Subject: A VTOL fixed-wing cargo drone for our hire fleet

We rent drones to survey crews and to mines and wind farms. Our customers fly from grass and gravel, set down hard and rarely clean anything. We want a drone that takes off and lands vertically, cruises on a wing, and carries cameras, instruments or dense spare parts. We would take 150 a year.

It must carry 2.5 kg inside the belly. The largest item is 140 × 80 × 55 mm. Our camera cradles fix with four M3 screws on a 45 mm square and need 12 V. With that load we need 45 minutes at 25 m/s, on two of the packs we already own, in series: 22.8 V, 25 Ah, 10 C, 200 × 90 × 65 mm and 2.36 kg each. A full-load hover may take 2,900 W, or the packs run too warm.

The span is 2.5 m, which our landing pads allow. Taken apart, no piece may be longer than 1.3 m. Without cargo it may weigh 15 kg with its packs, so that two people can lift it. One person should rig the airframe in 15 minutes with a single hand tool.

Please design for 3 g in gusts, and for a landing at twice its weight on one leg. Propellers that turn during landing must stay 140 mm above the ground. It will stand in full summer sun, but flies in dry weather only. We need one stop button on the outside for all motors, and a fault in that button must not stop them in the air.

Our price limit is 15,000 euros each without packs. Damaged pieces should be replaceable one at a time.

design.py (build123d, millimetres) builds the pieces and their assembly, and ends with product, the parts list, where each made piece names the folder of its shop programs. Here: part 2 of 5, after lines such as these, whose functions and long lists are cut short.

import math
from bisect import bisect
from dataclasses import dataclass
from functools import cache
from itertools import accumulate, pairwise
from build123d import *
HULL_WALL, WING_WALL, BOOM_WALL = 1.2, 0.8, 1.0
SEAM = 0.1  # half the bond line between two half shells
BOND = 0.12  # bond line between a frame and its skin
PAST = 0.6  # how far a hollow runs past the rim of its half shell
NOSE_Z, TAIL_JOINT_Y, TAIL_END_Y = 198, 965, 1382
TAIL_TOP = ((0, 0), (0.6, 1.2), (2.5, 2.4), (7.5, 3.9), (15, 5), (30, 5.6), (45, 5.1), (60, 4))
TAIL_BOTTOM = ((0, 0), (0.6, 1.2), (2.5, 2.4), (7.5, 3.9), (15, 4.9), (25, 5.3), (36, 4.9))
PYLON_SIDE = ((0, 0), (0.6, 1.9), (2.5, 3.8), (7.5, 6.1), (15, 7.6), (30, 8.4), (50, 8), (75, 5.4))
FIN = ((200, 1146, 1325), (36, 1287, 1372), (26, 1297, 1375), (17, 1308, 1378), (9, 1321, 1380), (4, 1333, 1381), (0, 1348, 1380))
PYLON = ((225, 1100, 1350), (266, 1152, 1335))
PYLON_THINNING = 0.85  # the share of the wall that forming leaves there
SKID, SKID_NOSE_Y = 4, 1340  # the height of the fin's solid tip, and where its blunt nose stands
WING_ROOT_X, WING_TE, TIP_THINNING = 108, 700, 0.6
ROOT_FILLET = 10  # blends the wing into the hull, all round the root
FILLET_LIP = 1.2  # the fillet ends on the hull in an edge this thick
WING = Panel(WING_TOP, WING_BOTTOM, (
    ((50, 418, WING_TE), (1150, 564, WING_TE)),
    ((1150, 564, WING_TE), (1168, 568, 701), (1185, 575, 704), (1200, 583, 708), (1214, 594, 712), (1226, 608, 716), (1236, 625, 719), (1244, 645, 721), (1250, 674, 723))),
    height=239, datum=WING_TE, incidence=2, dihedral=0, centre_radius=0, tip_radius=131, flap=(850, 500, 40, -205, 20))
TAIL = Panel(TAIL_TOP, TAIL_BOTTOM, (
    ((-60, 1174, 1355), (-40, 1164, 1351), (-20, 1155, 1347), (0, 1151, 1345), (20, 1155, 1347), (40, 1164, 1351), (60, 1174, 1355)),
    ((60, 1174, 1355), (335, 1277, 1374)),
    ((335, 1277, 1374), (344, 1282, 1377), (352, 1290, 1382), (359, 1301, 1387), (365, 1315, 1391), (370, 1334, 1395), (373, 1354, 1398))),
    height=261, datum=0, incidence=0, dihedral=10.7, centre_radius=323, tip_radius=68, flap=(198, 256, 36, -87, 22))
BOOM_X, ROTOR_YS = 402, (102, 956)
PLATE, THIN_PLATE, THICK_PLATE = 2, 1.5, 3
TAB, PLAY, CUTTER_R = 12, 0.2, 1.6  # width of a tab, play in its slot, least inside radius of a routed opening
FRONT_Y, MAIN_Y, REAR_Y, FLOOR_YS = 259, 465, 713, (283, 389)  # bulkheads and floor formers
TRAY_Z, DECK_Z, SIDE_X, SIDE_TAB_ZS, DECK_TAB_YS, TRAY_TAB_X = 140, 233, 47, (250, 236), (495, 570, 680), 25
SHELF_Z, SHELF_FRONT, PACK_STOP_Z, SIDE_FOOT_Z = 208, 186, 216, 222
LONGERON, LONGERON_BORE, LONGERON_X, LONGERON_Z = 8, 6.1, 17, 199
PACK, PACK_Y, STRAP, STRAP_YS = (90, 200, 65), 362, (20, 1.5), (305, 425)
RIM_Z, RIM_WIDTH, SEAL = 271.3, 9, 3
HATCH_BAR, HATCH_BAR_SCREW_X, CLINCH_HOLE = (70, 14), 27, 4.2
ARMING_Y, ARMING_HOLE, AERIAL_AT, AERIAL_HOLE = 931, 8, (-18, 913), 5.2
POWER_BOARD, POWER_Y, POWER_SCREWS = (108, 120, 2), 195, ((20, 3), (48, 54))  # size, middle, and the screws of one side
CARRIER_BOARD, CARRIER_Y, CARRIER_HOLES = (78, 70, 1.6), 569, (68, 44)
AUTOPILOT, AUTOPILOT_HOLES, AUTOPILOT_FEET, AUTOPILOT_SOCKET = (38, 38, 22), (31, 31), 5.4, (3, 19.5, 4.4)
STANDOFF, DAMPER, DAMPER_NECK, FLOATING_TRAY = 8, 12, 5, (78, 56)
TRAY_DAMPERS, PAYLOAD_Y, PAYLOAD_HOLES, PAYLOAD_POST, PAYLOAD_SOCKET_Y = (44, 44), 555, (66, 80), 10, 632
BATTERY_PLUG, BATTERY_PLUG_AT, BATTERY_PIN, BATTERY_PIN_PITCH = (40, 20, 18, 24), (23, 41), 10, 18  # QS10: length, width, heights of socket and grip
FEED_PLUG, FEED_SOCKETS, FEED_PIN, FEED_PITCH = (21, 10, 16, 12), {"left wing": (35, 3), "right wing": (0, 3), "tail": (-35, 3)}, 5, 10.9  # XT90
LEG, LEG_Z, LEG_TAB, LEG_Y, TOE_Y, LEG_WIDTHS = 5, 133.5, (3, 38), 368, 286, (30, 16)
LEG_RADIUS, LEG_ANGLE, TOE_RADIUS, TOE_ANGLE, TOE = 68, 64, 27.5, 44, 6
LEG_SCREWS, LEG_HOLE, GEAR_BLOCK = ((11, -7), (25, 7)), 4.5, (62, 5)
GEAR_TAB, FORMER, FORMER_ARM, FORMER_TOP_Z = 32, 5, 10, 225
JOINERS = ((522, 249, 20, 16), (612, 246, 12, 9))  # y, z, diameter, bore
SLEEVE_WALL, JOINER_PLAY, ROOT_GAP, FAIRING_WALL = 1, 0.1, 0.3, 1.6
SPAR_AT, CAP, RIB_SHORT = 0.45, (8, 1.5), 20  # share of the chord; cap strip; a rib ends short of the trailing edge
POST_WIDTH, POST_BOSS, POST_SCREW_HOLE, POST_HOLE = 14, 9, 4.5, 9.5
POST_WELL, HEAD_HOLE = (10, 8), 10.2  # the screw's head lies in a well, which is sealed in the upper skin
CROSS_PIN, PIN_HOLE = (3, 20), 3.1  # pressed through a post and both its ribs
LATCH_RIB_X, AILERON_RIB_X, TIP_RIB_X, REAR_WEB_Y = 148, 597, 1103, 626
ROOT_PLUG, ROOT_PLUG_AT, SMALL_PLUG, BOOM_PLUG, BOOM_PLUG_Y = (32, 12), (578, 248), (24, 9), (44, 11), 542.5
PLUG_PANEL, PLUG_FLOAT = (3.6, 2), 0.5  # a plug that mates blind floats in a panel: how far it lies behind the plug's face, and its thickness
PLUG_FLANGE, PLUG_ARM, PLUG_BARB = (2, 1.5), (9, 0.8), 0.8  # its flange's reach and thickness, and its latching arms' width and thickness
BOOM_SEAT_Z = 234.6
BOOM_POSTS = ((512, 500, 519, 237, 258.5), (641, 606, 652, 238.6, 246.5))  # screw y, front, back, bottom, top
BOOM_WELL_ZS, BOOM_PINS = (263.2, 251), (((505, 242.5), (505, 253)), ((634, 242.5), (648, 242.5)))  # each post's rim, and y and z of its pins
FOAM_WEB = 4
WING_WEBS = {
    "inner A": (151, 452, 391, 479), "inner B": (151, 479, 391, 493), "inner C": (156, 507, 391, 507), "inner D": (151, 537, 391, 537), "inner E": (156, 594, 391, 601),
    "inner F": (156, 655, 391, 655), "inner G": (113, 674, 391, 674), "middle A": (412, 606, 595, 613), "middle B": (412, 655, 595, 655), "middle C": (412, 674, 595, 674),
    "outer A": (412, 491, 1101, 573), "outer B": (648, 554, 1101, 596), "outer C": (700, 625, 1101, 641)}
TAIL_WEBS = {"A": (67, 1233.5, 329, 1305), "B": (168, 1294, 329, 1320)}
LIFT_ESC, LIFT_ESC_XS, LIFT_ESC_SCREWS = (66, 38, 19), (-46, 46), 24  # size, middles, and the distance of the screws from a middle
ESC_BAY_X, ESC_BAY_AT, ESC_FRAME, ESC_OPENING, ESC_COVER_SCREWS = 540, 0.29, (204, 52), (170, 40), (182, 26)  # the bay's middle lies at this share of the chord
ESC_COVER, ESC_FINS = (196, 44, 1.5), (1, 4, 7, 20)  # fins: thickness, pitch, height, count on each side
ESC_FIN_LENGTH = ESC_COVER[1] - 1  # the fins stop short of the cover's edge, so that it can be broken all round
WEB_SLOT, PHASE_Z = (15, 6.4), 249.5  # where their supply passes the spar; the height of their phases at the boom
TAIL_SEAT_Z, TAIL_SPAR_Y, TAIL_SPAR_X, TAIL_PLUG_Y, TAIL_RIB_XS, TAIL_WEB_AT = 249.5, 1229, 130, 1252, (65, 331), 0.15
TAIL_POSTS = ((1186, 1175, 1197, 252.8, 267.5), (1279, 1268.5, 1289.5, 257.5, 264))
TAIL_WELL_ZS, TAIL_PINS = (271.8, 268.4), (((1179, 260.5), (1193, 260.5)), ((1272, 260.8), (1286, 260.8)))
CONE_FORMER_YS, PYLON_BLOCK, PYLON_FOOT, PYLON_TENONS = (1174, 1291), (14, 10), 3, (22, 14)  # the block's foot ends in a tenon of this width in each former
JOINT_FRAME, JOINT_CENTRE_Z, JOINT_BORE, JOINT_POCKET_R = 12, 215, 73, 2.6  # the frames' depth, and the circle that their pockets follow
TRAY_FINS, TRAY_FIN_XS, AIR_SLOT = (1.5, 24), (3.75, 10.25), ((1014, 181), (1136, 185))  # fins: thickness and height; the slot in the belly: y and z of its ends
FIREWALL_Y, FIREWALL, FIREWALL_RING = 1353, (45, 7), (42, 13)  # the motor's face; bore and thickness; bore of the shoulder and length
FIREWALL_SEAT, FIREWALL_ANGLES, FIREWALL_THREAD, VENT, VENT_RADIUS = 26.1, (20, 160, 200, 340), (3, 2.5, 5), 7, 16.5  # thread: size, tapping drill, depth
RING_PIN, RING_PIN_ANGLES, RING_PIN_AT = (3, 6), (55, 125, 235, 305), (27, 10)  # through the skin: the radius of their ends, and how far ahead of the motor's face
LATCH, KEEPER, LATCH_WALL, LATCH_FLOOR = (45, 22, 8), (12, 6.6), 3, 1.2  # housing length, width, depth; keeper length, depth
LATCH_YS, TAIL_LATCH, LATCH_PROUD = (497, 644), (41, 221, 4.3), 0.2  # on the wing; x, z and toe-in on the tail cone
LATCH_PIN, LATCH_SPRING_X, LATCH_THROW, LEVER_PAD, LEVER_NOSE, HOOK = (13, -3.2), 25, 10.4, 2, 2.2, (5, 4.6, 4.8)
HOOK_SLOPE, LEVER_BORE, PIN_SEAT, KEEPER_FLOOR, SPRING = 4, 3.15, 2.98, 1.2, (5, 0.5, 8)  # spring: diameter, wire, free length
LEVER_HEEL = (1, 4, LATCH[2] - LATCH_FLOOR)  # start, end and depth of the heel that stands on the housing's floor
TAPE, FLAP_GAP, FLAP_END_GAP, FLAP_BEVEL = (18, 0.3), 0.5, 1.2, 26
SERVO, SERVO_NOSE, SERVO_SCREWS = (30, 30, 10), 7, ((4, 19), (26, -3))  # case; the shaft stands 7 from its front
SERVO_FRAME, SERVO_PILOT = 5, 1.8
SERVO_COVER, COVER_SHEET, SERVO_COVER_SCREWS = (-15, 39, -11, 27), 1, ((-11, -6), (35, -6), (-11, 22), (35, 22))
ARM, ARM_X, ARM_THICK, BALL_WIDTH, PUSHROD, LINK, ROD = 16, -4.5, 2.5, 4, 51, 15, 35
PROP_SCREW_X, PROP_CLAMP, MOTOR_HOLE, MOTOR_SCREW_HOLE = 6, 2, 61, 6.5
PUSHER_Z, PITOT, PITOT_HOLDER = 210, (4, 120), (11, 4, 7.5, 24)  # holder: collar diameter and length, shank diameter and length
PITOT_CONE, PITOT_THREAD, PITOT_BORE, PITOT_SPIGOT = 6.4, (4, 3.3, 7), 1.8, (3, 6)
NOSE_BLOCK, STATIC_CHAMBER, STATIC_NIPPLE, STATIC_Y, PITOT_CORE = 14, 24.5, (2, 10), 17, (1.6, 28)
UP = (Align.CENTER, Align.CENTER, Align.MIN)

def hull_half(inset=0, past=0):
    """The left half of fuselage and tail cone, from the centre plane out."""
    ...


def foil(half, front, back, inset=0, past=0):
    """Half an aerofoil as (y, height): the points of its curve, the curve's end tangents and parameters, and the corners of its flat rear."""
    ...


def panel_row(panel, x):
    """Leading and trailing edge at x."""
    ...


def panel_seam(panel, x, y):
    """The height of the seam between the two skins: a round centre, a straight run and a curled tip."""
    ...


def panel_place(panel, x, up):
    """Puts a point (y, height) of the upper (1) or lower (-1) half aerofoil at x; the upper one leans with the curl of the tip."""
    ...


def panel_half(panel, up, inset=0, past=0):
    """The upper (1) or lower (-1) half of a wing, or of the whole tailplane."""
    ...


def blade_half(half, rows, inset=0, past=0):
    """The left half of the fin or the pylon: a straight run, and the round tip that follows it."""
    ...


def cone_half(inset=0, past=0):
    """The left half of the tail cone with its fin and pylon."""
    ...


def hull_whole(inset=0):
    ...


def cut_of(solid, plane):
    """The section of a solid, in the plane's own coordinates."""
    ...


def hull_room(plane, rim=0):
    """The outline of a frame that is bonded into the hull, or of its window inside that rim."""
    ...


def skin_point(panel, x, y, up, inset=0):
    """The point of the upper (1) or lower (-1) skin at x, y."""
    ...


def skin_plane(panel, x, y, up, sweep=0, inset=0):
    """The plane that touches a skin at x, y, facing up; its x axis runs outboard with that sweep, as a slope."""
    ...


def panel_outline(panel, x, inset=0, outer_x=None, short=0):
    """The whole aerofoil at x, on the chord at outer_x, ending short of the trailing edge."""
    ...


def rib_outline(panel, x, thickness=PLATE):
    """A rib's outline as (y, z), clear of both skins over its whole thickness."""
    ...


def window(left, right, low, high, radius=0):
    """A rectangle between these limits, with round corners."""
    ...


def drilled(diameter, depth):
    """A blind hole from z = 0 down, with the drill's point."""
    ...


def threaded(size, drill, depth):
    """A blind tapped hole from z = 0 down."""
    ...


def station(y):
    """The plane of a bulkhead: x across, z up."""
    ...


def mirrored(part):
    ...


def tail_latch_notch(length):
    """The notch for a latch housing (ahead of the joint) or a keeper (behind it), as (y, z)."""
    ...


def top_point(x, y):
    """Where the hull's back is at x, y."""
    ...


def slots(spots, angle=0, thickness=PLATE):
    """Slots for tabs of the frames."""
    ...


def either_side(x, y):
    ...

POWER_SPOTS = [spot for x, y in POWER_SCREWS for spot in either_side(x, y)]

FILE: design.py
def floor_former(y, arms=False):
    """Two carry the gear block under the battery tray"""
    top, block_z, thinnest = TRAY_Z - PLATE / 2, LEG_Z - LEG / 2 - GEAR_BLOCK[1] / 2, station(y + FORMER / 2 * (1 if arms else -1))
    with BuildPart() as former:
        with BuildSketch():
            add(hull_room(thinnest))
            add(window(-100, 100, 100, FORMER_TOP_Z) if arms else window(-50, 50, 100, top), mode=Mode.INTERSECT)
            if arms:
                add(hull_room(thinnest, FORMER_ARM) & window(-100, 100, top, 300), mode=Mode.SUBTRACT)
                add(window(-PACK[0] / 2 - 2, PACK[0] / 2 + 2, top, 300, 1.5), mode=Mode.SUBTRACT)
            with Locations(*either_side(TRAY_TAB_X, TRAY_Z)):
                Rectangle(TAB, PLATE)
            with Locations((0, block_z)):
                Rectangle(GEAR_TAB + PLAY, GEAR_BLOCK[1] + PLAY, mode=Mode.SUBTRACT)
        extrude(amount=FORMER / 2, both=True)
    return former.part


def make_front_floor_former():
    return floor_former(FLOOR_YS[0])


def make_rear_floor_former():
    """Its arms rise beside the packs, and lead the roll of a landing on one toe into the hull's sides"""
    return floor_former(FLOOR_YS[1], arms=True)


LEG_SPOTS = [(side * x, LEG_Y + y) for side in (1, -1) for x, y in LEG_SCREWS]


def make_gear_block():
    """The legs are screwed onto it; it reaches forward to the former over their toes"""
    front, back, half = FLOOR_YS[0] + (FORMER + PLAY) / 2, FLOOR_YS[1] - (FORMER + PLAY) / 2, GEAR_BLOCK[0] / 2
    with BuildPart() as block:
        with BuildSketch() as outline:
            Polygon((0, front), (GEAR_TAB / 2 + 4, front), (half, LEG_Y - LEG_WIDTHS[0] / 2 - 3), (half, back), (0, back), align=None)
            fillet([corner for corner in outline.vertices() if corner.X > GEAR_TAB / 2], 3)
            mirror(about=Plane.YZ)
            add(window(-GEAR_TAB / 2, GEAR_TAB / 2, front - FORMER - 1, back + FORMER + 1))
            with Locations(*LEG_SPOTS):
                Circle(2, mode=Mode.SUBTRACT)
        extrude(amount=GEAR_BLOCK[1] / 2, both=True)
    return block.part


def make_battery_tray():
    """Slotted for the straps, with holes over the leg screws"""
    with BuildPart() as tray:
        with BuildSketch():
            add(hull_room(Plane.XY.offset(TRAY_Z - PLATE / 2), -SEAM))
            add(window(-100, 100, FRONT_Y + PLATE / 2, MAIN_Y - PLATE / 2), mode=Mode.INTERSECT)
            with Locations(*either_side(TRAY_TAB_X, FRONT_Y), *either_side(TRAY_TAB_X, MAIN_Y)):
                Rectangle(TAB, PLATE)
            add(slots([spot for y in FLOOR_YS for spot in either_side(TRAY_TAB_X, y)], thickness=FORMER), mode=Mode.SUBTRACT)
            with Locations(*either_side(PACK[0] / 2 + 15, FLOOR_YS[1])):
                Rectangle(30, FORMER + PLAY, mode=Mode.SUBTRACT)
            with Locations(*(spot for y in STRAP_YS for spot in either_side(PACK[0] / 2 + 0.5, y))):
                SlotOverall(STRAP[0] + 4, 3, rotation=90, mode=Mode.SUBTRACT)
            with Locations(*((x, y) for x in (-26, 0, 26) for y in (315, 425))):
                SlotOverall(40, 14, rotation=90, mode=Mode.SUBTRACT)
            with Locations(*LEG_SPOTS):
                Circle(4.5, mode=Mode.SUBTRACT)
        extrude(amount=PLATE / 2, both=True)
    return tray.part


def make_side_plate():
    """Perforated; carries the joiner sleeves and the deck"""
    with BuildPart() as plate:
        with BuildSketch():
            add(hull_room(Plane.YZ.offset(SIDE_X + PLATE / 2)))
            add(window(MAIN_Y + PLATE / 2, REAR_Y - PLATE / 2, SIDE_FOOT_Z, RIM_Z - PLATE / 2), mode=Mode.INTERSECT)
            with Locations(*zip((MAIN_Y, REAR_Y), SIDE_TAB_ZS)):
                Rectangle(PLATE, TAB)
            for front, back, top in ((476, 503, 261), (541, 597, 261), (627, 660, 257)):
                add(window(front, back, DECK_Z + 8, top, 6), mode=Mode.SUBTRACT)
            add(slots([(y, DECK_Z) for y in DECK_TAB_YS]), mode=Mode.SUBTRACT)
            for y, z, diameter, _ in JOINERS:
                with Locations((y, z)):
                    Circle(diameter / 2 + SLEEVE_WALL + 0.05, mode=Mode.SUBTRACT)
        extrude(amount=PLATE / 2, both=True)
    return plate.part


def four(spacing, y=0):
    """Four places round a point of the centre line."""
    return [(a * spacing[0] / 2, y + b * spacing[1] / 2) for a in (1, -1) for b in (-1, 1)]


def make_deck():
    """Carries the avionics above, and the payload and its socket below"""
    with BuildPart() as deck:
        with BuildSketch():
            add(window(PLATE / 2 - SIDE_X, SIDE_X - PLATE / 2, MAIN_Y + PLATE / 2 + PLAY, REAR_Y - PLATE / 2 - PLAY))
            with Locations(*(spot for y in DECK_TAB_YS for spot in either_side(SIDE_X, y))):
                Rectangle(PLATE, TAB)
            add(window(-34, 34, 474, 503, 10), mode=Mode.SUBTRACT)
            add(window(-14, 14, 524, 586, 10), mode=Mode.SUBTRACT)
            with Locations((0, PAYLOAD_SOCKET_Y)):
                RectangleRounded(SMALL_PLUG[0] + PLAY, SMALL_PLUG[1] + PLAY, 2, mode=Mode.SUBTRACT)
            with Locations(*four(PAYLOAD_HOLES, PAYLOAD_Y)):
                Circle(1.7, mode=Mode.SUBTRACT)
            with Locations(*four(TRAY_DAMPERS, CARRIER_Y)):
                Circle(DAMPER_NECK / 2, mode=Mode.SUBTRACT)
        extrude(amount=PLATE / 2, both=True)
    return deck.part


def make_avionics_tray():
    """Floats on four dampers"""
    with BuildPart() as tray:
        with BuildSketch():
            RectangleRounded(*FLOATING_TRAY, 5)
            RectangleRounded(56, 28, 8, mode=Mode.SUBTRACT)
            with Locations(*four(CARRIER_HOLES)):
                Circle(1.7, mode=Mode.SUBTRACT)
            with Locations(*four(TRAY_DAMPERS)):
                Circle(DAMPER_NECK / 2, mode=Mode.SUBTRACT)
        extrude(amount=PLATE / 2, both=True)
    return tray.part


def make_payload_plate():
    """Hangs on four posts at the balance point, with strap slots and four M3 clearance holes on a 45 square for a camera's cradle"""
    with BuildPart() as plate:
        with BuildSketch():
            RectangleRounded(PAYLOAD_HOLES[0] + 14, PAYLOAD_HOLES[1] + 20, 6)
            Circle(14, mode=Mode.SUBTRACT)
            with Locations(*four(PAYLOAD_HOLES), *four((45, 45))):
                Circle(1.7, mode=Mode.SUBTRACT)
            with Locations(*four((PAYLOAD_HOLES[0], 28))):
                SlotOverall(24, 3, rotation=90, mode=Mode.SUBTRACT)
        extrude(amount=PLATE / 2, both=True)
    return plate.part


def circuit_board(size, holes):
    """Its holes are listed by diameter."""
    with BuildPart() as board:
        with BuildSketch():
            RectangleRounded(*size[:2], 3)
            for diameter, spots in holes.items():
                with Locations(*spots):
                    Circle(diameter / 2, mode=Mode.SUBTRACT)
        extrude(amount=size[2])
    return board.part


def make_power_board():
    pins = [(x + way * BATTERY_PIN_PITCH / 2, y) for x, y in either_side(*BATTERY_PLUG_AT) for way in (1, -1)]
    feeds = [(x, y + way * FEED_PITCH / 2) for x, y in FEED_SOCKETS.values() for way in (1, -1)]
    return circuit_board(POWER_BOARD, {3.2: POWER_SPOTS, BATTERY_PIN: pins, FEED_PIN: feeds})


def make_carrier_board():
    return circuit_board(CARRIER_BOARD, {3.2: four(CARRIER_HOLES), 2.2: four(AUTOPILOT_HOLES)})


def leg_runs():
    """The leg's middle line, run by run: length, and the angle that it turns down by."""
    sweep, toe, rest = (math.radians(a) for a in (LEG_ANGLE, TOE_ANGLE, LEG_ANGLE - TOE_ANGLE))
    drop = LEG_RADIUS * (1 - math.cos(sweep)) + TOE_RADIUS * (math.cos(rest) - math.cos(sweep)) + TOE * math.sin(rest) + LEG / 2 * math.cos(rest)
    return [(LEG_TAB[1] - LEG_TAB[0], 0), (LEG_RADIUS * sweep, sweep), ((LEG_Z - drop) / math.sin(sweep), 0), (TOE_RADIUS * toe, -toe), (TOE, 0)]


def leg_edges(share):
    """Front and rear edge of the leg, a share of the way from the tab to the ankle."""
    y, width = LEG_Y + (TOE_Y - LEG_Y) * share, LEG_WIDTHS[0] + (LEG_WIDTHS[1] - LEG_WIDTHS[0]) * share
    return y - width / 2, y + width / 2


def make_leg_left():
    runs = leg_runs()
    x, z, angle, done, raked = LEG_TAB[0], LEG_Z, 0, -runs[0][0], runs[1][0] + runs[2][0]
    with BuildPart() as leg:
        for length, turn in runs:
            steps, sections = 8 if turn else 1, []
            for k in range(steps + 1):
                if k:
                    chord = 2 * length / turn * math.sin(turn / steps / 2) if turn else length
                    x, z = x + chord * math.cos(angle + turn / steps / 2), z - chord * math.sin(angle + turn / steps / 2)
                    angle, done = angle + turn / steps, done + length / steps
                front, back = leg_edges(min(max(done / raked, 0), 1))
                out = Vector(math.sin(angle), 0, math.cos(angle)) * LEG / 2
                sections.append(Wire.make_polygon([Vector(x, y, z) + out * way for y, way in ((front, 1), (back, 1), (back, -1), (front, -1))]))
            add(Solid.make_loft(sections, ruled=not turn))
        with Locations(*((x, y, LEG_Z) for x, y in LEG_SPOTS[:2])):
            Cylinder(LEG_HOLE / 2, 2 * LEG, mode=Mode.SUBTRACT)
    return leg.part


def make_leg_right():
    return mirrored(make_leg_left())


def make_nose_block():
    """Fills the tip of the nose, and holds the pitot holder's shank against a knock"""
    shank, length = PITOT_HOLDER[2], NOSE_BLOCK
    with BuildPart() as block:
        add(hull_whole(HULL_WALL + BOND))
        split(bisect_by=station(2), keep=Keep.BOTTOM)
        with BuildSketch(station(0)):
            add(hull_room(station(length - 2)))
            with Locations((0, NOSE_Z)):
                Circle((shank + PLAY) / 2, mode=Mode.SUBTRACT)
        extrude(amount=-length, mode=Mode.INTERSECT)
    return block.part


def make_aerial_seat():
    """Bonded under the hull's back, it holds the aerial and the arming button"""
    with BuildPart() as seat:
        with BuildSketch(Plane.XY.offset(round(top_point(*AERIAL_AT).Z) - 7)):
            SlotCenterPoint((AERIAL_AT[0] / 2, (AERIAL_AT[1] + ARMING_Y) / 2), AERIAL_AT, 14)
            for spot, diameter in ((AERIAL_AT, AERIAL_HOLE), ((0, ARMING_Y), ARMING_HOLE)):
                with Locations(spot):
                    Circle((diameter + PLAY) / 2, mode=Mode.SUBTRACT)
        extrude(amount=20)
        add(hull_whole(HULL_WALL + BOND), mode=Mode.INTERSECT)
    return seat.part


def make_pitot_holder():
    """The pitot screws into its nose. Total pressure leaves by the spigot, and static pressure by a nipple in the chamber ahead of the O-ring"""
    collar, nose, shank, length = PITOT_HOLDER
    bore, spigot, end = PITOT_BORE / 2, PITOT_SPIGOT[0] / 2, -length - PITOT_SPIGOT[1]
    with BuildPart() as holder:
        with BuildSketch(Plane.XZ):
            Polygon((bore, nose), (bore, end), (spigot - 0.3, end), (spigot, end + 0.3), (spigot, -length), (shank / 2 - 0.5, -length), (shank / 2, 0.5 - length),
                    (shank / 2, 0), (collar / 2, 0), (collar / 2, 0.5), (PITOT_CONE / 2, nose), align=None)
        revolve(axis=Axis.Z)
        add(Pos(0, 0, nose) * threaded(*PITOT_THREAD), mode=Mode.SUBTRACT)
        add(Pos(0, 0, nose) * drilled(PITOT_THREAD[1], STATIC_CHAMBER), mode=Mode.SUBTRACT)
        with Locations((0, 0, -STATIC_Y)):
            Cylinder(STATIC_NIPPLE[0] / 2 + 0.025, shank, rotation=(-90, 0, 0), align=UP, mode=Mode.SUBTRACT)
    return holder.part


def plug_cutout(size, flange=0):
    """The opening in which a plug that mates blind floats, or the recess for its flange"""
    with BuildSketch() as cutout:
        RectangleRounded(size[0] + 2 * PLUG_FLOAT, size[1] + 2 * (PLUG_FLOAT + flange), JOINT_POCKET_R)
    return cutout.sketch


@cache
def wing_latch_planes():
    """The top faces of a wing's two latches: x runs outboard from the root."""
    return [skin_plane(WING, WING_ROOT_X, y, 1).offset(LATCH_PROUD) for y in LATCH_YS]


def root_spots(x):
    """Points and outward normals round the wing at x: aft over its upper side, round the trailing edge, and forward under it."""
    sides = []
    for up, half in ((1, WING.top), (-1, WING.bottom)):
        points, ways, marks, (edge, _) = foil(half, *panel_row(WING, x), 0, SEAM)
        place = panel_place(WING, x, up)
        curve = Edge.make_spline([place(p) for p in points], [place(way) - place(Vector()) for way in ways], parameters=marks, scale=False)
        flat = Edge.make_line(curve @ 1, place(edge))
        run = [*((curve, (k / 14) ** 2) for k in range(14)), *((flat, k / 4) for k in range(5))]
        sides.append([(line @ share, Vector(up, 0, 0).cross(line % share)) for line, share in run])
    top, bottom = sides
    top[0] = bottom[0] = (top[0][0], Vector(0, -1, 0))
    middle, aft = (top[-1][0] + bottom[-1][0]) / 2, Vector(0, 1, 0)
    return top, [top[-1], (top[-1][0].add(middle) / 2, (top[-1][1] + aft).normalized()), (middle, aft), (bottom[-1][0].add(middle) / 2, (bottom[-1][1] + aft).normalized()), bottom[-1]], bottom[::-1]


@cache
def flank_point(y, z):
    """Where the fillet's lip would lie on the left side of the hull at y, z."""
    return max((point for point, _ in hull_half().find_intersection_points(Axis((0, y, z), (1, 0, 0)))), key=lambda point: point.X) + Vector(SEAM + BOND + FILLET_LIP, 0, 0)


def fillet_arc(inner, outer, out):
    """The fillet across one line of the wing's skin: points of the arc from the wing to its lip, and the lip's foot, square into the hull."""
    span, corner = (outer - inner).normalized(), inner
    for _ in range(3):
        corner = inner + span * ((flank_point(corner.Y, corner.Z).X - inner.X) / span.X)
    beyond = corner + out * ROOT_FILLET / 2
    flank = (flank_point(beyond.Y, beyond.Z) - corner).normalized()
    reach = ROOT_FILLET / math.tan(math.radians(span.get_angle(flank) / 2))
    edge, inward = corner + flank * reach, (flank * flank.dot(span) - span).normalized()
    arc = Edge.make_tangent_arc(corner + span * reach, -span, flank_point(edge.Y, edge.Z))
    return [*arc.positions([k / 5 for k in range(6)]), arc @ 1 + inward * 2 * FILLET_LIP]


def filleted_root(inner_x, face_x):
    """The wing's section from its root's face inward, flaring into the hull by the fillet, and running on inside the hull."""
    lines = [[(outer, *(arc := fillet_arc(inner, outer, out)), Vector(inner_x, arc[-1].Y, arc[-1].Z)) for (inner, out), (outer, _) in zip(*runs)]
             for runs in zip(root_spots(inner_x), root_spots(face_x))]
    steps = [[0, *accumulate((b[1] - a[1]).length + (b[-3] - a[-3]).length for a, b in pairwise(run))] for run in lines]
    face, *flare, foot, end = (Wire([Edge.make_spline([line[k] for line in run], parameters=marks) for run, marks in zip(lines, steps)]) for k in range(len(lines[0][0])))
    skins = [Shell.make_loft(sections, ruled=len(sections) == 2) for sections in ((face, flare[0]), flare, (flare[-1], foot), (foot, end))]
    return Solid(Shell(Face.sew_faces([Face(face), *(side for skin in skins for side in skin.faces()), Face(end)])[0])).fix()


@cache
def make_root_fairing_left():
    """Blends the wing's section into the fuselage, and holds the keepers and the wing plug."""
    face_x, end_wall = WING_ROOT_X - ROOT_GAP, 3
    outside = filleted_root(WING.runs[0][0][0], face_x)
    with BuildPart() as hollow:
        add(Solid.make_loft([panel_outline(WING, x, FAIRING_WALL, short=RIB_SHORT) for x in (WING.runs[0][0][0] - 1, face_x - end_wall)], ruled=True))
        with Locations(*wing_latch_planes()):
            Box(2 * KEEPER[0] + 5, LATCH[1] + 5, 2 * KEEPER[1] + 4, mode=Mode.SUBTRACT)
        with Locations((face_x, *ROOT_PLUG_AT)):
            Box(2 * sum(PLUG_PANEL), ROOT_PLUG[0] + 6, 4 * ROOT_PLUG[1], mode=Mode.SUBTRACT)
    with BuildPart() as fairing:
        add(outside)
        add(hollow.part, mode=Mode.SUBTRACT)
        add(Pos(SEAM + BOND, 0, 0) * hull_half(), mode=Mode.SUBTRACT)
        with Locations(*wing_latch_planes()):
            Box(2 * (KEEPER[0] + BOND), LATCH[1] + 2 * BOND, 2 * (KEEPER[1] + BOND), mode=Mode.SUBTRACT)
        with BuildSketch(Plane.YZ):
            for y, z, diameter, _ in JOINERS:
                with Locations((y, z)):
                    Circle(diameter / 2 + SLEEVE_WALL + BOND)
            with Locations(ROOT_PLUG_AT):
                add(plug_cutout(ROOT_PLUG))
        extrude(amount=WING_ROOT_X, mode=Mode.SUBTRACT)
        with BuildSketch(Plane.YZ.offset(face_x)):
            with Locations(ROOT_PLUG_AT):
                add(plug_cutout(ROOT_PLUG, PLUG_FLANGE[0]))
        extrude(amount=-PLUG_PANEL[0], mode=Mode.SUBTRACT)
    return fairing.part


def make_root_fairing_right():
    return mirrored(make_root_fairing_left())


# ---------------------------------------------------------------- latches

def make_latch_housing():
    length, width, depth = LATCH
    with BuildPart() as housing:
        with BuildSketch():
            add(window(0, length, -width / 2, width / 2))
            fillet(vertices().group_by(Axis.X)[-1], 2.5)
        extrude(amount=-depth)
        with BuildSketch():
            add(window(-5, length - LATCH_WALL, LATCH_WALL - width / 2, width / 2 - LATCH_WALL, 2))
        extrude(amount=LATCH_FLOOR - depth, mode=Mode.SUBTRACT)
        with Locations((LATCH_SPRING_X, 0, LATCH_FLOOR - depth)):
            Cylinder(2.75, 0.8, mode=Mode.SUBTRACT)
        with Locations((LATCH_PIN[0], 0, LATCH_PIN[1])):
            Cylinder(PIN_SEAT / 2, 2 * width, rotation=(90, 0, 0), mode=Mode.SUBTRACT)
    return housing.part


LEVER_WIDTH, LEVER_END, LEVER_HUB = LATCH[1] - 2 * LATCH_WALL - 0.4, LATCH[0] - LATCH_WALL - 2.5, 5.8


def make_latch_lever():
    """A thumb on the long end lifts the hook; the hook's slope rides over the keeper. The heel keeps the lever flush and its spring loaded while the joint is open."""
    face, length, depth = HOOK
    heel_start, heel_end, heel_depth = LEVER_HEEL
    pin_x, pin_z = LATCH_PIN
    with BuildPart() as lever:
        with BuildSketch(Plane.XZ):
            Polygon((LEVER_END, 0), (-face - length, 0), (-face - length, HOOK_SLOPE - depth), (HOOK_SLOPE - face - length, -depth), (-face, -depth), (-face, -LEVER_NOSE),
                    (pin_x - 3, -LEVER_NOSE), (pin_x - 3, -LEVER_HUB), (pin_x + 3, -LEVER_HUB), (pin_x + 3, -LEVER_PAD), (LEVER_END, -LEVER_PAD), align=None)
            add(window(heel_start, heel_end, -heel_depth, 0))
            with Locations((pin_x, pin_z)):
                Circle(LEVER_BORE / 2, mode=Mode.SUBTRACT)
        extrude(amount=LEVER_WIDTH / 2, both=True)
        with Locations((LATCH_SPRING_X, 0, -LEVER_PAD)):
            Cylinder(2.75, 1.6, mode=Mode.SUBTRACT)
    return lever.part


def make_latch_keeper():
    length, depth = KEEPER
    half = LATCH[1] / 2
    with BuildPart() as keeper:
        with BuildSketch():
            add(window(-length, -ROOT_GAP, -half, half))
            fillet(vertices().group_by(Axis.X)[0], 2)
        extrude(amount=-depth)
        with BuildSketch():
            add(window(-HOOK[0] - 3, 5, LATCH_WALL - half, half - LATCH_WALL))
        extrude(amount=-LEVER_NOSE, mode=Mode.SUBTRACT)
        with BuildSketch():
            add(window(1.4 - length, 0.15 - HOOK[0], 1.3 - half, half - 1.3, CUTTER_R))
        extrude(amount=KEEPER_FLOOR - depth, mode=Mode.SUBTRACT)
    return keeper.part


SPRING_FOOT, SPRING_FITTED = LATCH_FLOOR - LATCH[2] - 0.4, 6


def make_latch_spring():
    return tube(SPRING[0], SPRING[0] - 2 * SPRING[1], SPRING_FITTED)


# ---------------------------------------------------------------- control surfaces

@cache
def flap_plane(panel):
    """On the upper skin at the middle of the hinge line: x runs outboard along it, y aft."""
    x, _, chord = panel.flap[:3]
    sweep = (panel_row(panel, x + 10)[1] - panel_row(panel, x)[1]) / 10
    return skin_plane(panel, x, panel_row(panel, x)[1] - chord, 1, sweep)


@cache
def flap_wedge(panel):
    """The surface's thickness at the hinge, the angle between its skins, and its chord along the upper one."""
    top, x = flap_plane(panel), panel.flap[0]
    back = panel_row(panel, x)[1]
    a, b = (top.to_local_coords(skin_point(panel, x, back - ahead, -1)) for ahead in (30, 5))
    slope = (b.Z - a.Z) / (b.Y - a.Y)
    return a.Y * slope - a.Z, math.atan(slope), top.to_local_coords(skin_point(panel, x, back - 0.01, 1)).Y


def flap_floor(panel):
    """On the lower skin under the middle of the hinge line, facing into the wing."""
    thickness, wedge, _ = flap_wedge(panel)
    return flap_plane(panel).location * Pos(0, 0, -thickness) * Rot(math.degrees(wedge), 0, 0)


HINGE_DEPTH = WING_WALL + TAPE[1] / 2
SERVO_Z = WING_WALL + BOND + SERVO[2] / 2


def hinge_above_floor(panel):
    """The hinge line's y and z, seen from the lower skin."""
    thickness, wedge, _ = flap_wedge(panel)
    return (thickness - HINGE_DEPTH) * math.sin(wedge), (thickness - HINGE_DEPTH) * math.cos(wedge)


def servo_place(panel):
    """On the lower skin under the servo's shaft. Arm, pushrod and horn make a parallelogram with the hinge."""
    y, z = hinge_above_floor(panel)
    return flap_floor(panel) * Pos(panel.flap[3], y - math.sqrt(PUSHROD ** 2 - (z - SERVO_Z) ** 2), 0)


def strip(length, front, back, thickness):
    with BuildPart() as sheet:
        with BuildSketch():
            add(window(-length / 2, length / 2, front, back))
        extrude(amount=thickness / 2, both=True)
    return sheet.part


def flap_foot(panel):
    """How far behind the hinge the bevelled nose meets the lower skin."""
    return 1.5 + (flap_wedge(panel)[0] - 2 * WING_WALL) * math.tan(math.radians(FLAP_BEVEL))


def flap_top(panel):
    return strip(panel.flap[1], FLAP_GAP, flap_wedge(panel)[2], WING_WALL)


def flap_bottom(panel):
    thickness, wedge, _ = flap_wedge(panel)
    return strip(panel.flap[1], flap_foot(panel), (thickness - 2 * WING_WALL - 0.05) / math.sin(wedge), WING_WALL)


def flap_core_section(panel):
    thickness, wedge, _ = flap_wedge(panel)
    floor, foot = WING_WALL / math.cos(wedge) - thickness, flap_foot(panel)
    back = (-WING_WALL - 1.5 - floor) / math.tan(wedge)
    return [(1.5, -WING_WALL), (foot, floor + foot * math.tan(wedge)), (back, -WING_WALL - 1.5), (back, -WING_WALL)]


def flap_core(panel):
    with BuildPart() as core:
        with BuildSketch(Plane.YZ):
            Polygon(*flap_core_section(panel), align=None)
        extrude(amount=panel.flap[1] / 2, both=True)
    return core.part


def hinge_tape(panel):
    """An aramid strip under both upper skins; it bends in the gap."""
    return strip(panel.flap[1] - 4, -TAPE[0] / 2, TAPE[0] / 2, TAPE[1])


WEB_Y = -4


def hinge_web(panel):
    """Closes the wing ahead of the hinge."""
    thickness, wedge, _ = flap_wedge(panel)
    floor = WING_WALL + BOND - thickness + (WEB_Y + THIN_PLATE / 2) * math.tan(wedge)
    return strip(panel.flap[1] - 2, floor, -WING_WALL - TAPE[1], THIN_PLATE)


def make_aileron_top():
    return flap_top(WING)


def make_aileron_bottom():
    return flap_bottom(WING)


def make_aileron_core():
    return flap_core(WING)


def make_aileron_tape():
    return hinge_tape(WING)


def make_aileron_web():
    return hinge_web(WING)


def make_ruddervator_top():
    return flap_top(TAIL)


def make_ruddervator_bottom():
    return flap_bottom(TAIL)


def make_ruddervator_core():
    return flap_core(TAIL)


def make_ruddervator_tape():
    return hinge_tape(TAIL)


def make_ruddervator_web():
    return hinge_web(TAIL)


def make_servo_frame():
    """Bonded inside the lower skin; the cover's screws cut their thread in it."""
    left, right, front, back = SERVO_COVER
    with BuildPart() as frame:
        with BuildSketch():
            add(window(left - 8, right + 8, front - 1.5, back + 3, 4))
            add(window(ARM_X - 1.5, SERVO[0] + 1, -SERVO_NOSE - 1, SERVO[1] - SERVO_NOSE + 1, 1), mode=Mode.SUBTRACT)
            with Locations(*SERVO_COVER_SCREWS):
                Circle(SERVO_PILOT / 2, mode=Mode.SUBTRACT)
        extrude(amount=SERVO_FRAME / 2, both=True)
    return frame.part

def make_servo_cover():
    """Carries the servo; the arm passes through its slot."""
    with BuildPart() as cover:
        with BuildSketch():
            add(window(*SERVO_COVER, 3))
            with Locations((ARM_X + ARM_THICK / 2, 0)):
                SlotOverall(16, ARM_THICK + 1.5, rotation=90, mode=Mode.SUBTRACT)
            with Locations(*SERVO_COVER_SCREWS, *SERVO_SCREWS):
                Circle(1.2, mode=Mode.SUBTRACT)
        extrude(amount=COVER_SHEET / 2, both=True)
    return cover.part


# ---------------------------------------------------------------- wing and tailplane

def seen_from_above(place, left, right, front, back, radius, depth=0):
    """A rectangle of a sloping plane as the router meets it."""
    corners = [(place * Pos(x, y, depth)).position for x, y in ((left, front), (right, front), (right, back), (left, back))]
    with BuildSketch() as sketch:
        Polygon(*((corner.X, corner.Y) for corner in corners), align=None)
        fillet(sketch.vertices(), radius)
    return sketch.sketch


def chord_y(panel, x, share):
    front, back = panel_row(panel, x)
    return front + share * (back - front)


@cache
def esc_bay():
    """Under the middle of the controllers' frame, which rests on the lower skin along both its rails: x runs outboard, y aft."""
    def rails(x):
        return [skin_point(WING, x, chord_y(WING, x, ESC_BAY_AT) + way * ESC_FRAME[1] / 2, -1, WING_WALL + BOND) for way in (-1, 1)]
    (front, rear), (outer_front, outer_rear) = rails(ESC_BAY_X), rails(ESC_BAY_X + ESC_FRAME[0] / 2)
    outboard = outer_front + outer_rear - front - rear
    return Plane((front + rear) / 2, outboard, outboard.cross(rear - front)).location


def make_controller_frame():
    """Bonded inside the lower skin; it carries the nuts for the controllers' cover"""
    with BuildPart() as frame:
        with BuildSketch():
            RectangleRounded(*ESC_FRAME, 4)
            RectangleRounded(*ESC_OPENING, 2, mode=Mode.SUBTRACT)
            with Locations(*four(ESC_COVER_SCREWS)):
                Circle(CLINCH_HOLE / 2, mode=Mode.SUBTRACT)
        extrude(amount=PLATE / 2, both=True)
    return frame.part


ESC_SCREW_XS = [x + way * LIFT_ESC_SCREWS for x in LIFT_ESC_XS for way in (-1, 1)]
ESC_FIN_XS = [x for k in range(-ESC_FINS[3], ESC_FINS[3]) if (x := (k + 0.5) * ESC_FINS[1]) not in ESC_SCREW_XS]


def make_controller_cover():
    """Carries two lift controllers on its face at z = 0; its fins stand in the open air under the wing, along the flow"""
    length, width, base = ESC_COVER
    with BuildPart() as cover:
        with BuildSketch():
            RectangleRounded(length, width, 4)
            with Locations(*four(ESC_COVER_SCREWS), *((x, 0) for x in ESC_SCREW_XS)):
                Circle(1.7, mode=Mode.SUBTRACT)
        extrude(amount=-base)
        with BuildSketch(Plane.XY.offset(-base)):
            with Locations(*((x, 0) for x in ESC_FIN_XS)):
                Rectangle(ESC_FINS[0], ESC_FIN_LENGTH)
        extrude(amount=-ESC_FINS[2])
    return cover.part


def panel_openings(panel, up):
    """Everything that is routed out of the upper (1) or lower (-1) skin of a wing or of the tailplane."""
    _, length, chord = panel.flap[:3]
    end = length / 2 + FLAP_END_GAP
    with BuildSketch() as openings:
        add(seen_from_above(flap_plane(panel).location if up > 0 else flap_floor(panel), -end, end, -FLAP_GAP, chord + 12, CUTTER_R))
        if up < 0:
            left, right, front, back = SERVO_COVER
            add(seen_from_above(servo_place(panel), left - 0.4, right + 0.4, front - 0.4, back + 0.4, 3, WING_WALL / 2))
            spot, size = ((BOOM_X, BOOM_PLUG_Y), BOOM_PLUG) if panel is WING else ((0, TAIL_PLUG_Y), SMALL_PLUG)
            with Locations(spot):
                RectangleRounded(size[1] + 1, size[0] + 1, 2)
            if panel is WING:
                half_length, half_width = (side / 2 + 0.4 for side in ESC_COVER[:2])
                add(seen_from_above(esc_bay(), -half_length, half_length, -half_width, half_width, 4.4, -WING_WALL))
        if panel is TAIL:
            mirror(about=Plane.YZ)
        elif up > 0:
            for plane in wing_latch_planes():
                add(seen_from_above(plane.location, -8, LATCH[0] + PLAY, -LATCH[1] / 2 - PLAY, LATCH[1] / 2 + PLAY, CUTTER_R, -0.6))
    return openings.sketch


def panel_screws(panel):
    """Where the boom's or the pylon's two screws pass."""
    return [(BOOM_X, post[0]) for post in BOOM_POSTS] if panel is WING else [(0, post[0]) for post in TAIL_POSTS]


@cache
def panel_shell(panel, up):
    with BuildPart() as shell:
        add(panel_half(panel, up))
        add(panel_half(panel, up, WING_WALL, PAST), mode=Mode.SUBTRACT)
        if panel is WING:
            split(bisect_by=Plane.YZ.offset(WING_ROOT_X))
    return shell.part


@cache
def panel_skin(panel, up):
    with BuildPart() as skin:
        add(panel_shell(panel, up))
        with BuildSketch():
            add(panel_openings(panel, up))
            with Locations(*panel_screws(panel)):
                Circle((HEAD_HOLE if up > 0 else POST_HOLE) / 2)
        extrude(amount=400, dir=(0, 0, 1), mode=Mode.SUBTRACT)
    return skin.part


def make_wing_top_left():
    return panel_skin(WING, 1)


def make_wing_bottom_left():
    return panel_skin(WING, -1)


def make_wing_top_right():
    return mirrored(panel_skin(WING, 1))


def make_wing_bottom_right():
    return mirrored(panel_skin(WING, -1))


def make_tail_top():
    return panel_skin(TAIL, 1)


def make_tail_bottom():
    return panel_skin(TAIL, -1)


ROOT_RIB_X = WING_ROOT_X + THICK_PLATE / 2
BOOM_RIB_XS = [BOOM_X - (POST_WIDTH + THICK_PLATE) / 2, BOOM_X + (POST_WIDTH + PLATE) / 2]
CROSSING_RIBS = {LATCH_RIB_X: THICK_PLATE, BOOM_RIB_XS[0]: THICK_PLATE, BOOM_RIB_XS[1]: PLATE}  # x: thickness
CABLE_SLOTS, LINER = {LATCH_RIB_X: (32, 11), **dict.fromkeys(BOOM_RIB_XS, (18, 12)), AILERON_RIB_X: (15, 9)}, 0.8
SPAR_XS = (WING_ROOT_X + THICK_PLATE + BOND, TIP_RIB_X - PLATE / 2 - BOND)


def spar_y(x):
    return chord_y(WING, x, SPAR_AT)


SPAR_SWEEP = (spar_y(SPAR_XS[1]) - spar_y(SPAR_XS[0])) / (SPAR_XS[1] - SPAR_XS[0])
CAP_LENGTH = round((SPAR_XS[1] - SPAR_XS[0]) * math.hypot(1, SPAR_SWEEP) - 1.5)


@cache
def cap_plane(up, x=SPAR_XS[0]):
    """The middle plane of the upper (1) or lower (-1) spar cap at x."""
    return skin_plane(WING, x, spar_y(x), up, SPAR_SWEEP, WING_WALL + BOND + CAP[1] / 2)


def spar_middle(x):
    return (cap_plane(1, x).origin.Z + cap_plane(-1, x).origin.Z) / 2


def make_spar_web():
    """Stands between the caps, tabbed into the root rib and halved into the ribs that cross it"""
    stretch, inner = math.hypot(1, SPAR_SWEEP), CAP[1] / 2 + BOND
    (root, tip) = SPAR_XS
    with BuildPart() as web:
        with BuildSketch():
            Polygon(*(((x - root) * stretch, cap_plane(up, x).origin.Z - up * inner) for x, up in ((root, -1), (tip, -1), (tip, 1), (root, 1))), align=None)
            with Locations((0, spar_middle(root))):
                Rectangle(2 * THICK_PLATE, TAB)
            for x, thickness in CROSSING_RIBS.items():
                with Locations(((x - root) * stretch, spar_middle(x))):
                    Rectangle(thickness + 2 * PLAY, 30, align=(Align.CENTER, Align.MIN), mode=Mode.SUBTRACT)
            with Locations(((ESC_BAY_X + 2 - root) * stretch, spar_middle(ESC_BAY_X))):
                SlotOverall(*WEB_SLOT, mode=Mode.SUBTRACT)
        extrude(amount=PLATE / 2, both=True)
    return web.part


def tilt(plane):
    """A skin plane's slope along the chord, in degrees."""
    return math.degrees(math.atan2(plane.y_dir.Z, plane.y_dir.Y))


def cable_slot_at(x):
    """The middle of a crossing rib's slot for the cables, as (y, z)."""
    return spar_y(x) + 10 + max(CABLE_SLOTS[x][0] / 2, 9), spar_middle(x) - 0.5


def slot_liner(x):
    """A rubber sleeve that keeps the cables off an aluminium rib's edge"""
    with BuildPart() as liner:
        with BuildSketch():
            SlotOverall(*CABLE_SLOTS[x])
            SlotOverall(*(side - 2 * LINER for side in CABLE_SLOTS[x]), mode=Mode.SUBTRACT)
        extrude(amount=CROSSING_RIBS[x] / 2 + 1, both=True)
    return liner.part


def pin_holes(pins):
    """For the cross pins of both posts."""
    with BuildSketch() as holes:
        with Locations(*pins[0], *pins[1]):
            Circle(PIN_HOLE / 2)
    return holes.sketch


def crossing_rib(x, sleeves=()):
    """A wing rib that is notched for the spar caps and halved over the web, with a slot for the cables"""
    front, thickness = panel_row(WING, x)[0], CROSSING_RIBS.get(x, PLATE)
    with BuildPart() as rib:
        with BuildSketch():
            add(rib_outline(WING, x, thickness))
            for up in (1, -1):
                with Locations(Location((spar_y(x), cap_plane(up, x).origin.Z), tilt(cap_plane(up, x)))):
                    add(window(-CAP[0] / 2 - 0.3, CAP[0] / 2 + 0.3, -up * (CAP[1] / 2 + BOND), up * 5), mode=Mode.SUBTRACT)
            with Locations((spar_y(x), spar_middle(x) + 0.1)):
                Rectangle(PLATE + 2 * PLAY, 30, align=(Align.CENTER, Align.MAX), mode=Mode.SUBTRACT)
            with Locations(cable_slot_at(x)):
                SlotOverall(*CABLE_SLOTS[x], mode=Mode.SUBTRACT)
            with Locations((front + 24, panel_seam(WING, x, front + 24) + 2)):
                SlotOverall(24, 9, mode=Mode.SUBTRACT)
            for y, z, diameter, _ in sleeves:
                with Locations((y, z)):
                    Circle(diameter / 2 + SLEEVE_WALL + 0.05, mode=Mode.SUBTRACT)
            if x in BOOM_RIB_XS:
                add(pin_holes(BOOM_PINS), mode=Mode.SUBTRACT)
        extrude(amount=thickness / 2, both=True)
    return rib.part


def latch_notches(x):
    """Where the two latch housings cross the rib at x."""
    with BuildSketch() as notches:
        for plane in wing_latch_planes():
            top = plane.origin + plane.x_dir * (x - WING_ROOT_X) / plane.x_dir.X
            with Locations(Location((top.Y, top.Z), tilt(plane))):
                Rectangle(LATCH[1] + 2 * BOND, 2 * (LATCH[2] + BOND))
    return notches.sketch


def make_latch_rib():
    """With the inner boom rib it carries the spar's moment over to both sleeves; it ends under the rear latch"""
    with BuildPart() as rib:
        add(crossing_rib(LATCH_RIB_X, JOINERS))
        with BuildSketch():
            add(latch_notches(LATCH_RIB_X))
            add(window(LATCH_YS[1] + 6, WING_TE, 200, 300))
        extrude(amount=PLATE, both=True, mode=Mode.SUBTRACT)
    return rib.part


def make_inner_boom_rib():
    return crossing_rib(BOOM_RIB_XS[0], JOINERS)


def make_outer_boom_rib():
    """The six phases of both lift motors pass its long slot"""
    with BuildPart() as rib:
        add(crossing_rib(BOOM_RIB_XS[1]))
        with BuildSketch():
            with Locations((BOOM_PLUG_Y, PHASE_Z)):
                SlotOverall(BOOM_PLUG[0] - 8, 5.5)
        extrude(amount=PLATE, both=True, mode=Mode.SUBTRACT)
    return rib.part


def make_aileron_rib():
    """Stands behind the spar only, at the aileron's inner end"""
    with BuildPart() as rib:
        add(crossing_rib(AILERON_RIB_X))
        split(bisect_by=Plane.YZ.offset(spar_y(AILERON_RIB_X) + PLATE / 2 + PLAY))
    return rib.part


def make_root_rib():
    """Carries the spar's tab, the sleeves, the latch housings and the wing socket"""
    with BuildPart() as rib:
        with BuildSketch():
            add(rib_outline(WING, ROOT_RIB_X, THICK_PLATE))
            add(latch_notches(WING_ROOT_X), mode=Mode.SUBTRACT)
            for y, z, diameter, _ in JOINERS:
                with Locations((y, z)):
                    Circle(diameter / 2 + SLEEVE_WALL + 0.05, mode=Mode.SUBTRACT)
            with Locations(ROOT_PLUG_AT):
                RectangleRounded(ROOT_PLUG[0] + PLAY, ROOT_PLUG[1] + PLAY, 2, mode=Mode.SUBTRACT)
            add(slots([(spar_y(ROOT_RIB_X), spar_middle(SPAR_XS[0]))], 90, PLATE + PLAY), mode=Mode.SUBTRACT)
            with Locations((458, 250)):
                SlotOverall(36, 13, mode=Mode.SUBTRACT)
        extrude(amount=THICK_PLATE / 2, both=True)
    return rib.part


def plain_rib(panel, x):
    with BuildPart() as rib:
        with BuildSketch():
            add(rib_outline(panel, x))
        extrude(amount=PLATE / 2, both=True)
    return rib.part


def make_tip_rib():
    return plain_rib(WING, TIP_RIB_X)


def between_ribs(inner, outer, y):
    """The ends of a web from one rib to the next; y gives its place at each x."""
    return [Vector(x, y(x)) for x in (inner + THICK_PLATE / 2 + 0.5, outer - THICK_PLATE / 2 - 0.5)]


INNER_WEB = between_ribs(LATCH_RIB_X, BOOM_RIB_XS[0], lambda x: REAR_WEB_Y)
OUTER_WEB = between_ribs(BOOM_RIB_XS[1], AILERON_RIB_X, lambda x: REAR_WEB_Y)
TAIL_WEB = between_ribs(*TAIL_RIB_XS, lambda x: (1 - TAIL_WEB_AT) * panel_row(TAIL, x)[0] + TAIL_WEB_AT * panel_row(TAIL, x)[1])


def skin_web(panel, ends, thickness=THIN_PLATE):
    """Stands between the skins, and keeps them from buckling"""
    along = ends[1] - ends[0]
    half, shares = Vector(-along.Y, along.X).normalized() * thickness / 2, (0, 0.5, 1)

    def height(share, up):
        return up * min(up * skin_point(panel, spot.X, spot.Y, up, WING_WALL + BOND).Z for spot in (ends[0] + along * share + half * way for way in (1, -1)))

    with BuildPart() as web:
        with BuildSketch():
            Polygon(*((share * along.length, height(share, up)) for up in (-1, 1) for share in shares[::-up]), align=None)
        extrude(amount=thickness / 2, both=True)
    return web.part


def web_ends(row):
    return [Vector(*row[:2]), Vector(*row[2:])]


def wing_web(name):
    return skin_web(WING, web_ends(WING_WEBS[name]), FOAM_WEB)


def make_inner_rear_web():
    return skin_web(WING, INNER_WEB)


def make_outer_rear_web():
    return skin_web(WING, OUTER_WEB)


def make_tail_web():
    return skin_web(TAIL, TAIL_WEB)


def make_inner_web_a():
    return wing_web("inner A")


def make_inner_web_b():
    return wing_web("inner B")


def make_inner_web_c():
    return wing_web("inner C")


def make_inner_web_d():
    return wing_web("inner D")


def make_inner_web_e():
    return wing_web("inner E")


def make_inner_web_f():
    return wing_web("inner F")


def make_inner_web_g():
    return wing_web("inner G")


def make_middle_web_a():
    return wing_web("middle A")


def make_middle_web_b():
    return wing_web("middle B")


def make_middle_web_c():
    return wing_web("middle C")


def make_outer_web_a():
    return wing_web("outer A")


def make_outer_web_b():
    return wing_web("outer B")


def make_outer_web_c():
    return wing_web("outer C")


def make_tail_web_a():
    return skin_web(TAIL, web_ends(TAIL_WEBS["A"]), FOAM_WEB)


def make_tail_web_b():
    return skin_web(TAIL, web_ends(TAIL_WEBS["B"]), FOAM_WEB)


def post_pins(pins, x=0, screw_y=0):
    """The middles of a post's cross pins; their z axes run along x."""
    return [Plane.YZ.offset(x).location * Pos(y - screw_y, z) for y, z in pins]


def post(screw_y, front, back, bottom, top, rim, pins, seat):
    """A hardpoint that is bonded and pinned between two ribs: the screw's head bears on its top, inside the well, and its boss on the boom or pylon"""
    with BuildPart() as block:
        with BuildSketch(Plane.XY.offset(bottom)):
            add(window(-POST_WIDTH / 2 + 0.05, POST_WIDTH / 2 - 0.05, front - screw_y, back - screw_y, 1))
        extrude(amount=top - bottom)
        with BuildSketch(Plane.XY.offset(bottom)):
            Circle(POST_BOSS / 2)
        extrude(amount=seat - bottom)
        with BuildSketch(Plane.XY.offset(top)):
            Circle(POST_WELL[0] / 2)
            Circle(POST_WELL[1] / 2, mode=Mode.SUBTRACT)
        extrude(amount=rim - top)
        Cylinder(POST_SCREW_HOLE / 2, 2 * top + 2, mode=Mode.SUBTRACT)
        with Locations(*post_pins(pins, screw_y=screw_y)):
            Cylinder(PIN_SEAT / 2, 2 * POST_WIDTH, mode=Mode.SUBTRACT)
    return block.part


def make_front_boom_post():
    return post(*BOOM_POSTS[0], BOOM_WELL_ZS[0], BOOM_PINS[0], BOOM_SEAT_Z)


def make_rear_boom_post():
    return post(*BOOM_POSTS[1], BOOM_WELL_ZS[1], BOOM_PINS[1], BOOM_SEAT_Z)


def make_front_tail_post():
    return post(*TAIL_POSTS[0], TAIL_WELL_ZS[0], TAIL_PINS[0], TAIL_SEAT_Z)


def make_rear_tail_post():
    return post(*TAIL_POSTS[1], TAIL_WELL_ZS[1], TAIL_PINS[1], TAIL_SEAT_Z)


CENTRE_RIB_X = (POST_WIDTH + PLATE) / 2


def make_tail_spar():
    """One V across both halves, halved into the ribs"""
    inset = WING_WALL + 2 * BOND
    xs = (0, 20, 40, 60, 80, 100, 115, TAIL_SPAR_X)
    top, bottom = ([(x, skin_point(TAIL, x, TAIL_SPAR_Y, up, inset).Z) for x in xs] for up in (1, -1))
    with BuildPart() as spar:
        with BuildSketch():
            with BuildLine():
                for edge in (top, bottom):
                    Spline(*((-x, z) for x, z in edge[:0:-1]), *edge)
                for side in (1, -1):
                    Line(*((side * x, z) for x, z in (top[-1], bottom[-1])))
            make_face()
            for x in (CENTRE_RIB_X, TAIL_RIB_XS[0]):
                with Locations(*either_side(x, panel_seam(TAIL, x, TAIL_SPAR_Y))):
                    Rectangle(PLATE + PLAY, 30, align=(Align.CENTER, Align.MIN), mode=Mode.SUBTRACT)
        extrude(amount=PLATE / 2, both=True)
    return spar.part


def tail_rib(x):
    z = panel_seam(TAIL, x, TAIL_SPAR_Y)
    with BuildPart() as rib:
        with BuildSketch():
            add(rib_outline(TAIL, x))
            with Locations((TAIL_SPAR_Y, z + 0.1)):
                Rectangle(PLATE + PLAY, 30, align=(Align.CENTER, Align.MAX), mode=Mode.SUBTRACT)
            with Locations((TAIL_PLUG_Y, z + 2)):
                SlotOverall(22, 6, mode=Mode.SUBTRACT)
            if x == CENTRE_RIB_X:
                add(pin_holes(TAIL_PINS), mode=Mode.SUBTRACT)
        extrude(amount=PLATE / 2, both=True)
    return rib.part


def make_tail_centre_rib():
    return tail_rib(CENTRE_RIB_X)


def make_tail_inner_rib():
    return tail_rib(TAIL_RIB_XS[0])


def make_tail_tip_rib():
    return plain_rib(TAIL, TAIL_RIB_XS[1])


# ---------------------------------------------------------------- tail cone

def cone_openings():
    """The pylon's top, which follows the tailplane's underside, the keeper's notch, the slot for the cooling fins and the skid's place, as (y, z)."""
    front, back = panel_row(TAIL, 0)
    points, ways, marks, (corner,) = foil(TAIL_BOTTOM, front, back, -0.5)
    flat = corner - points[-1]
    edge = [(p.X, TAIL.height - p.Y) for p in (*points, points[-1] + flat * ((back + 10 - points[-1].X) / flat.X))]
    with BuildSketch() as openings:
        with BuildLine():
            Spline(*edge[1:-1])
            Polyline(*edge[-2:], (back + 10, TAIL.height + 20), (front - 25, TAIL.height + 20), (front - 25, edge[1][1]), edge[1])
        make_face()
        add(tail_latch_notch(KEEPER[0] + 0.4))
        with BuildSketch() as slot:
            Polygon(*((y, z - 15) for y, z in AIR_SLOT), *AIR_SLOT[::-1], align=None)
            fillet(slot.vertices(), 5)
        add(window(FIN[-3][1], FIN[-1][2] + 12, -10, SKID + BOND))
    return openings.sketch


ROOT_WALL = 0.7  # the sheet thins over the corner between cone and fin


@cache
def cone_shell():
    with BuildPart() as shell:
        add(cone_half())
        add(cone_half(HULL_WALL, PAST), mode=Mode.SUBTRACT)
        add(hull_half(ROOT_WALL, 2 * PAST) & blade_half(TAIL_TOP, FIN[:2], ROOT_WALL, 1.5 * PAST), mode=Mode.SUBTRACT)
        split(bisect_by=station(TAIL_JOINT_Y + SEAM), keep=Keep.BOTTOM)
        with BuildSketch(Plane.YZ):
            add(window(TAIL_END_Y, TAIL_END_Y + 40, PUSHER_Z - 50, PUSHER_Z + 50))
            add(window(1100, 1370, TAIL.height + 1, TAIL.height + 20))
        extrude(amount=60, both=True, mode=Mode.SUBTRACT)
    return shell.part


def firewall_screws(radius):
    """On the axes of the firewall's four screws, facing out, in the firewall's coordinates."""
    return [Rot(0, 0, angle) * Pos(radius, 0, FIREWALL[1] / 2) * Rot(0, 90, 0) for angle in FIREWALL_ANGLES]


THRUST_LINE = station(FIREWALL_Y).location * Pos(0, PUSHER_Z)
RING_PINS = [Rot(0, 0, angle) * Pos(RING_PIN_AT[0], 0, RING_PIN_AT[1]) * Rot(0, 90, 0) for angle in RING_PIN_ANGLES]  # on their outer ends, facing out


def cone_drilling(side):
    """Where the heads of the firewall's screws and the ring's pins lie in the skin, facing out, and their holes' diameters."""
    holes = [*((place, MOTOR_SCREW_HOLE) for place in firewall_screws(FIREWALL_SEAT)), *((place, PIN_HOLE) for place in RING_PINS)]
    return [(plane, diameter) for place, diameter in holes if side * (plane := Plane(THRUST_LINE * place)).origin.X > 0]


@cache
def make_tail_cone_left():
    with BuildPart() as half:
        add(cone_shell())
        with BuildSketch(Plane.YZ):
            add(cone_openings())
        extrude(amount=60, both=True, mode=Mode.SUBTRACT)
        for plane, diameter in cone_drilling(1):
            with Locations(plane):
                Cylinder(diameter / 2, 10, mode=Mode.SUBTRACT)
    return half.part


def make_tail_cone_right():
    return mirrored(make_tail_cone_left())


PYLON_BLOCK_Z = TAIL_SEAT_Z - PYLON_BLOCK[1]


def pylon_room(plane):
    """The left half of the outline of a frame that is bonded into the pylon."""
    return cut_of(blade_half(PYLON_SIDE, PYLON, PYLON_THINNING * HULL_WALL + BOND, PAST), plane)


def cone_former(end):
    """Carries the fin spar and the longerons; it rises into the pylon, and closes round the tenons of the pylon's block and rib"""
    y, half = CONE_FORMER_YS[end], (PYLON_TENONS[end] + PLAY) / 2
    with BuildPart() as former:
        with BuildSketch():
            add(pylon_room(station(y + (end - 0.5) * PLATE)))
            add(window(0, 30, PYLON[0][0], TAIL_SEAT_Z), mode=Mode.INTERSECT)
            mirror(about=Plane.YZ)
            add(hull_room(station(y + PLATE / 2)))
            add(window(-half, half, PYLON_BLOCK_Z - PLATE - PLAY / 2, PYLON_BLOCK_Z + PYLON_FOOT + PLAY / 2), mode=Mode.SUBTRACT)
            for side in (1, -1):
                add(window(side * 4, side * 19, 208, 227, 6), mode=Mode.SUBTRACT)
            add(slots([(0, PUSHER_Z)], 90), mode=Mode.SUBTRACT)
            with Locations(*either_side(LONGERON_X, LONGERON_Z)):
                Circle(LONGERON / 2 + 0.05, mode=Mode.SUBTRACT)
        extrude(amount=PLATE / 2, both=True)
    return former.part


def make_front_cone_former():
    return cone_former(0)


def make_rear_cone_former():
    return cone_former(1)


def make_fin_spar():
    """Bonded into the fin's leading edge and tip, it leads the tail's weight down to this third foot"""
    front, back = CONE_FORMER_YS[0] + PLATE / 2, CONE_FORMER_YS[1] - PLATE / 2
    with BuildPart() as spar:
        with BuildSketch():
            add(cut_of(blade_half(TAIL_TOP, FIN, HULL_WALL + BOND, PAST), Plane.YZ.offset(PLATE / 2)))
            Polygon((front, 190), (front, SKID), (1360, SKID), (1350, 26), (back, 170), (back, 190), align=None, mode=Mode.INTERSECT)
            add(window(front, back, 180, 226))
            with Locations(*((y, PUSHER_Z) for y in CONE_FORMER_YS)):
                Rectangle(PLATE, TAB)
            with BuildSketch(mode=Mode.SUBTRACT) as lightening:
                Polygon((1192, 216), (1192, 184), (1276, 184), (1276, 216), align=None)
                Polygon((1188, 172), (1284, 58), (1320, 58), (1276, 172), align=None)
                fillet(lightening.vertices(), 5)
        extrude(amount=PLATE / 2, both=True)
    return spar.part


def make_fin_skid():
    """The fin's solid tip, on which the tail stands; it bears on the fin's spar"""
    with BuildPart() as skid:
        add(blade_half(TAIL_TOP, FIN, 0, PAST))
        split(bisect_by=Plane.YZ)
        split(bisect_by=Plane.XY.offset(SKID), keep=Keep.BOTTOM)
        split(bisect_by=station(SKID_NOSE_Y), keep=Keep.BOTTOM)
        mirror(about=Plane.YZ)
    return skid.part


PYLON_BAY = (CONE_FORMER_YS[0] + PLATE / 2, CONE_FORMER_YS[1] - PLATE / 2)  # between the formers
TAIL_PLUG_Z = TAIL_SEAT_Z + 3.8
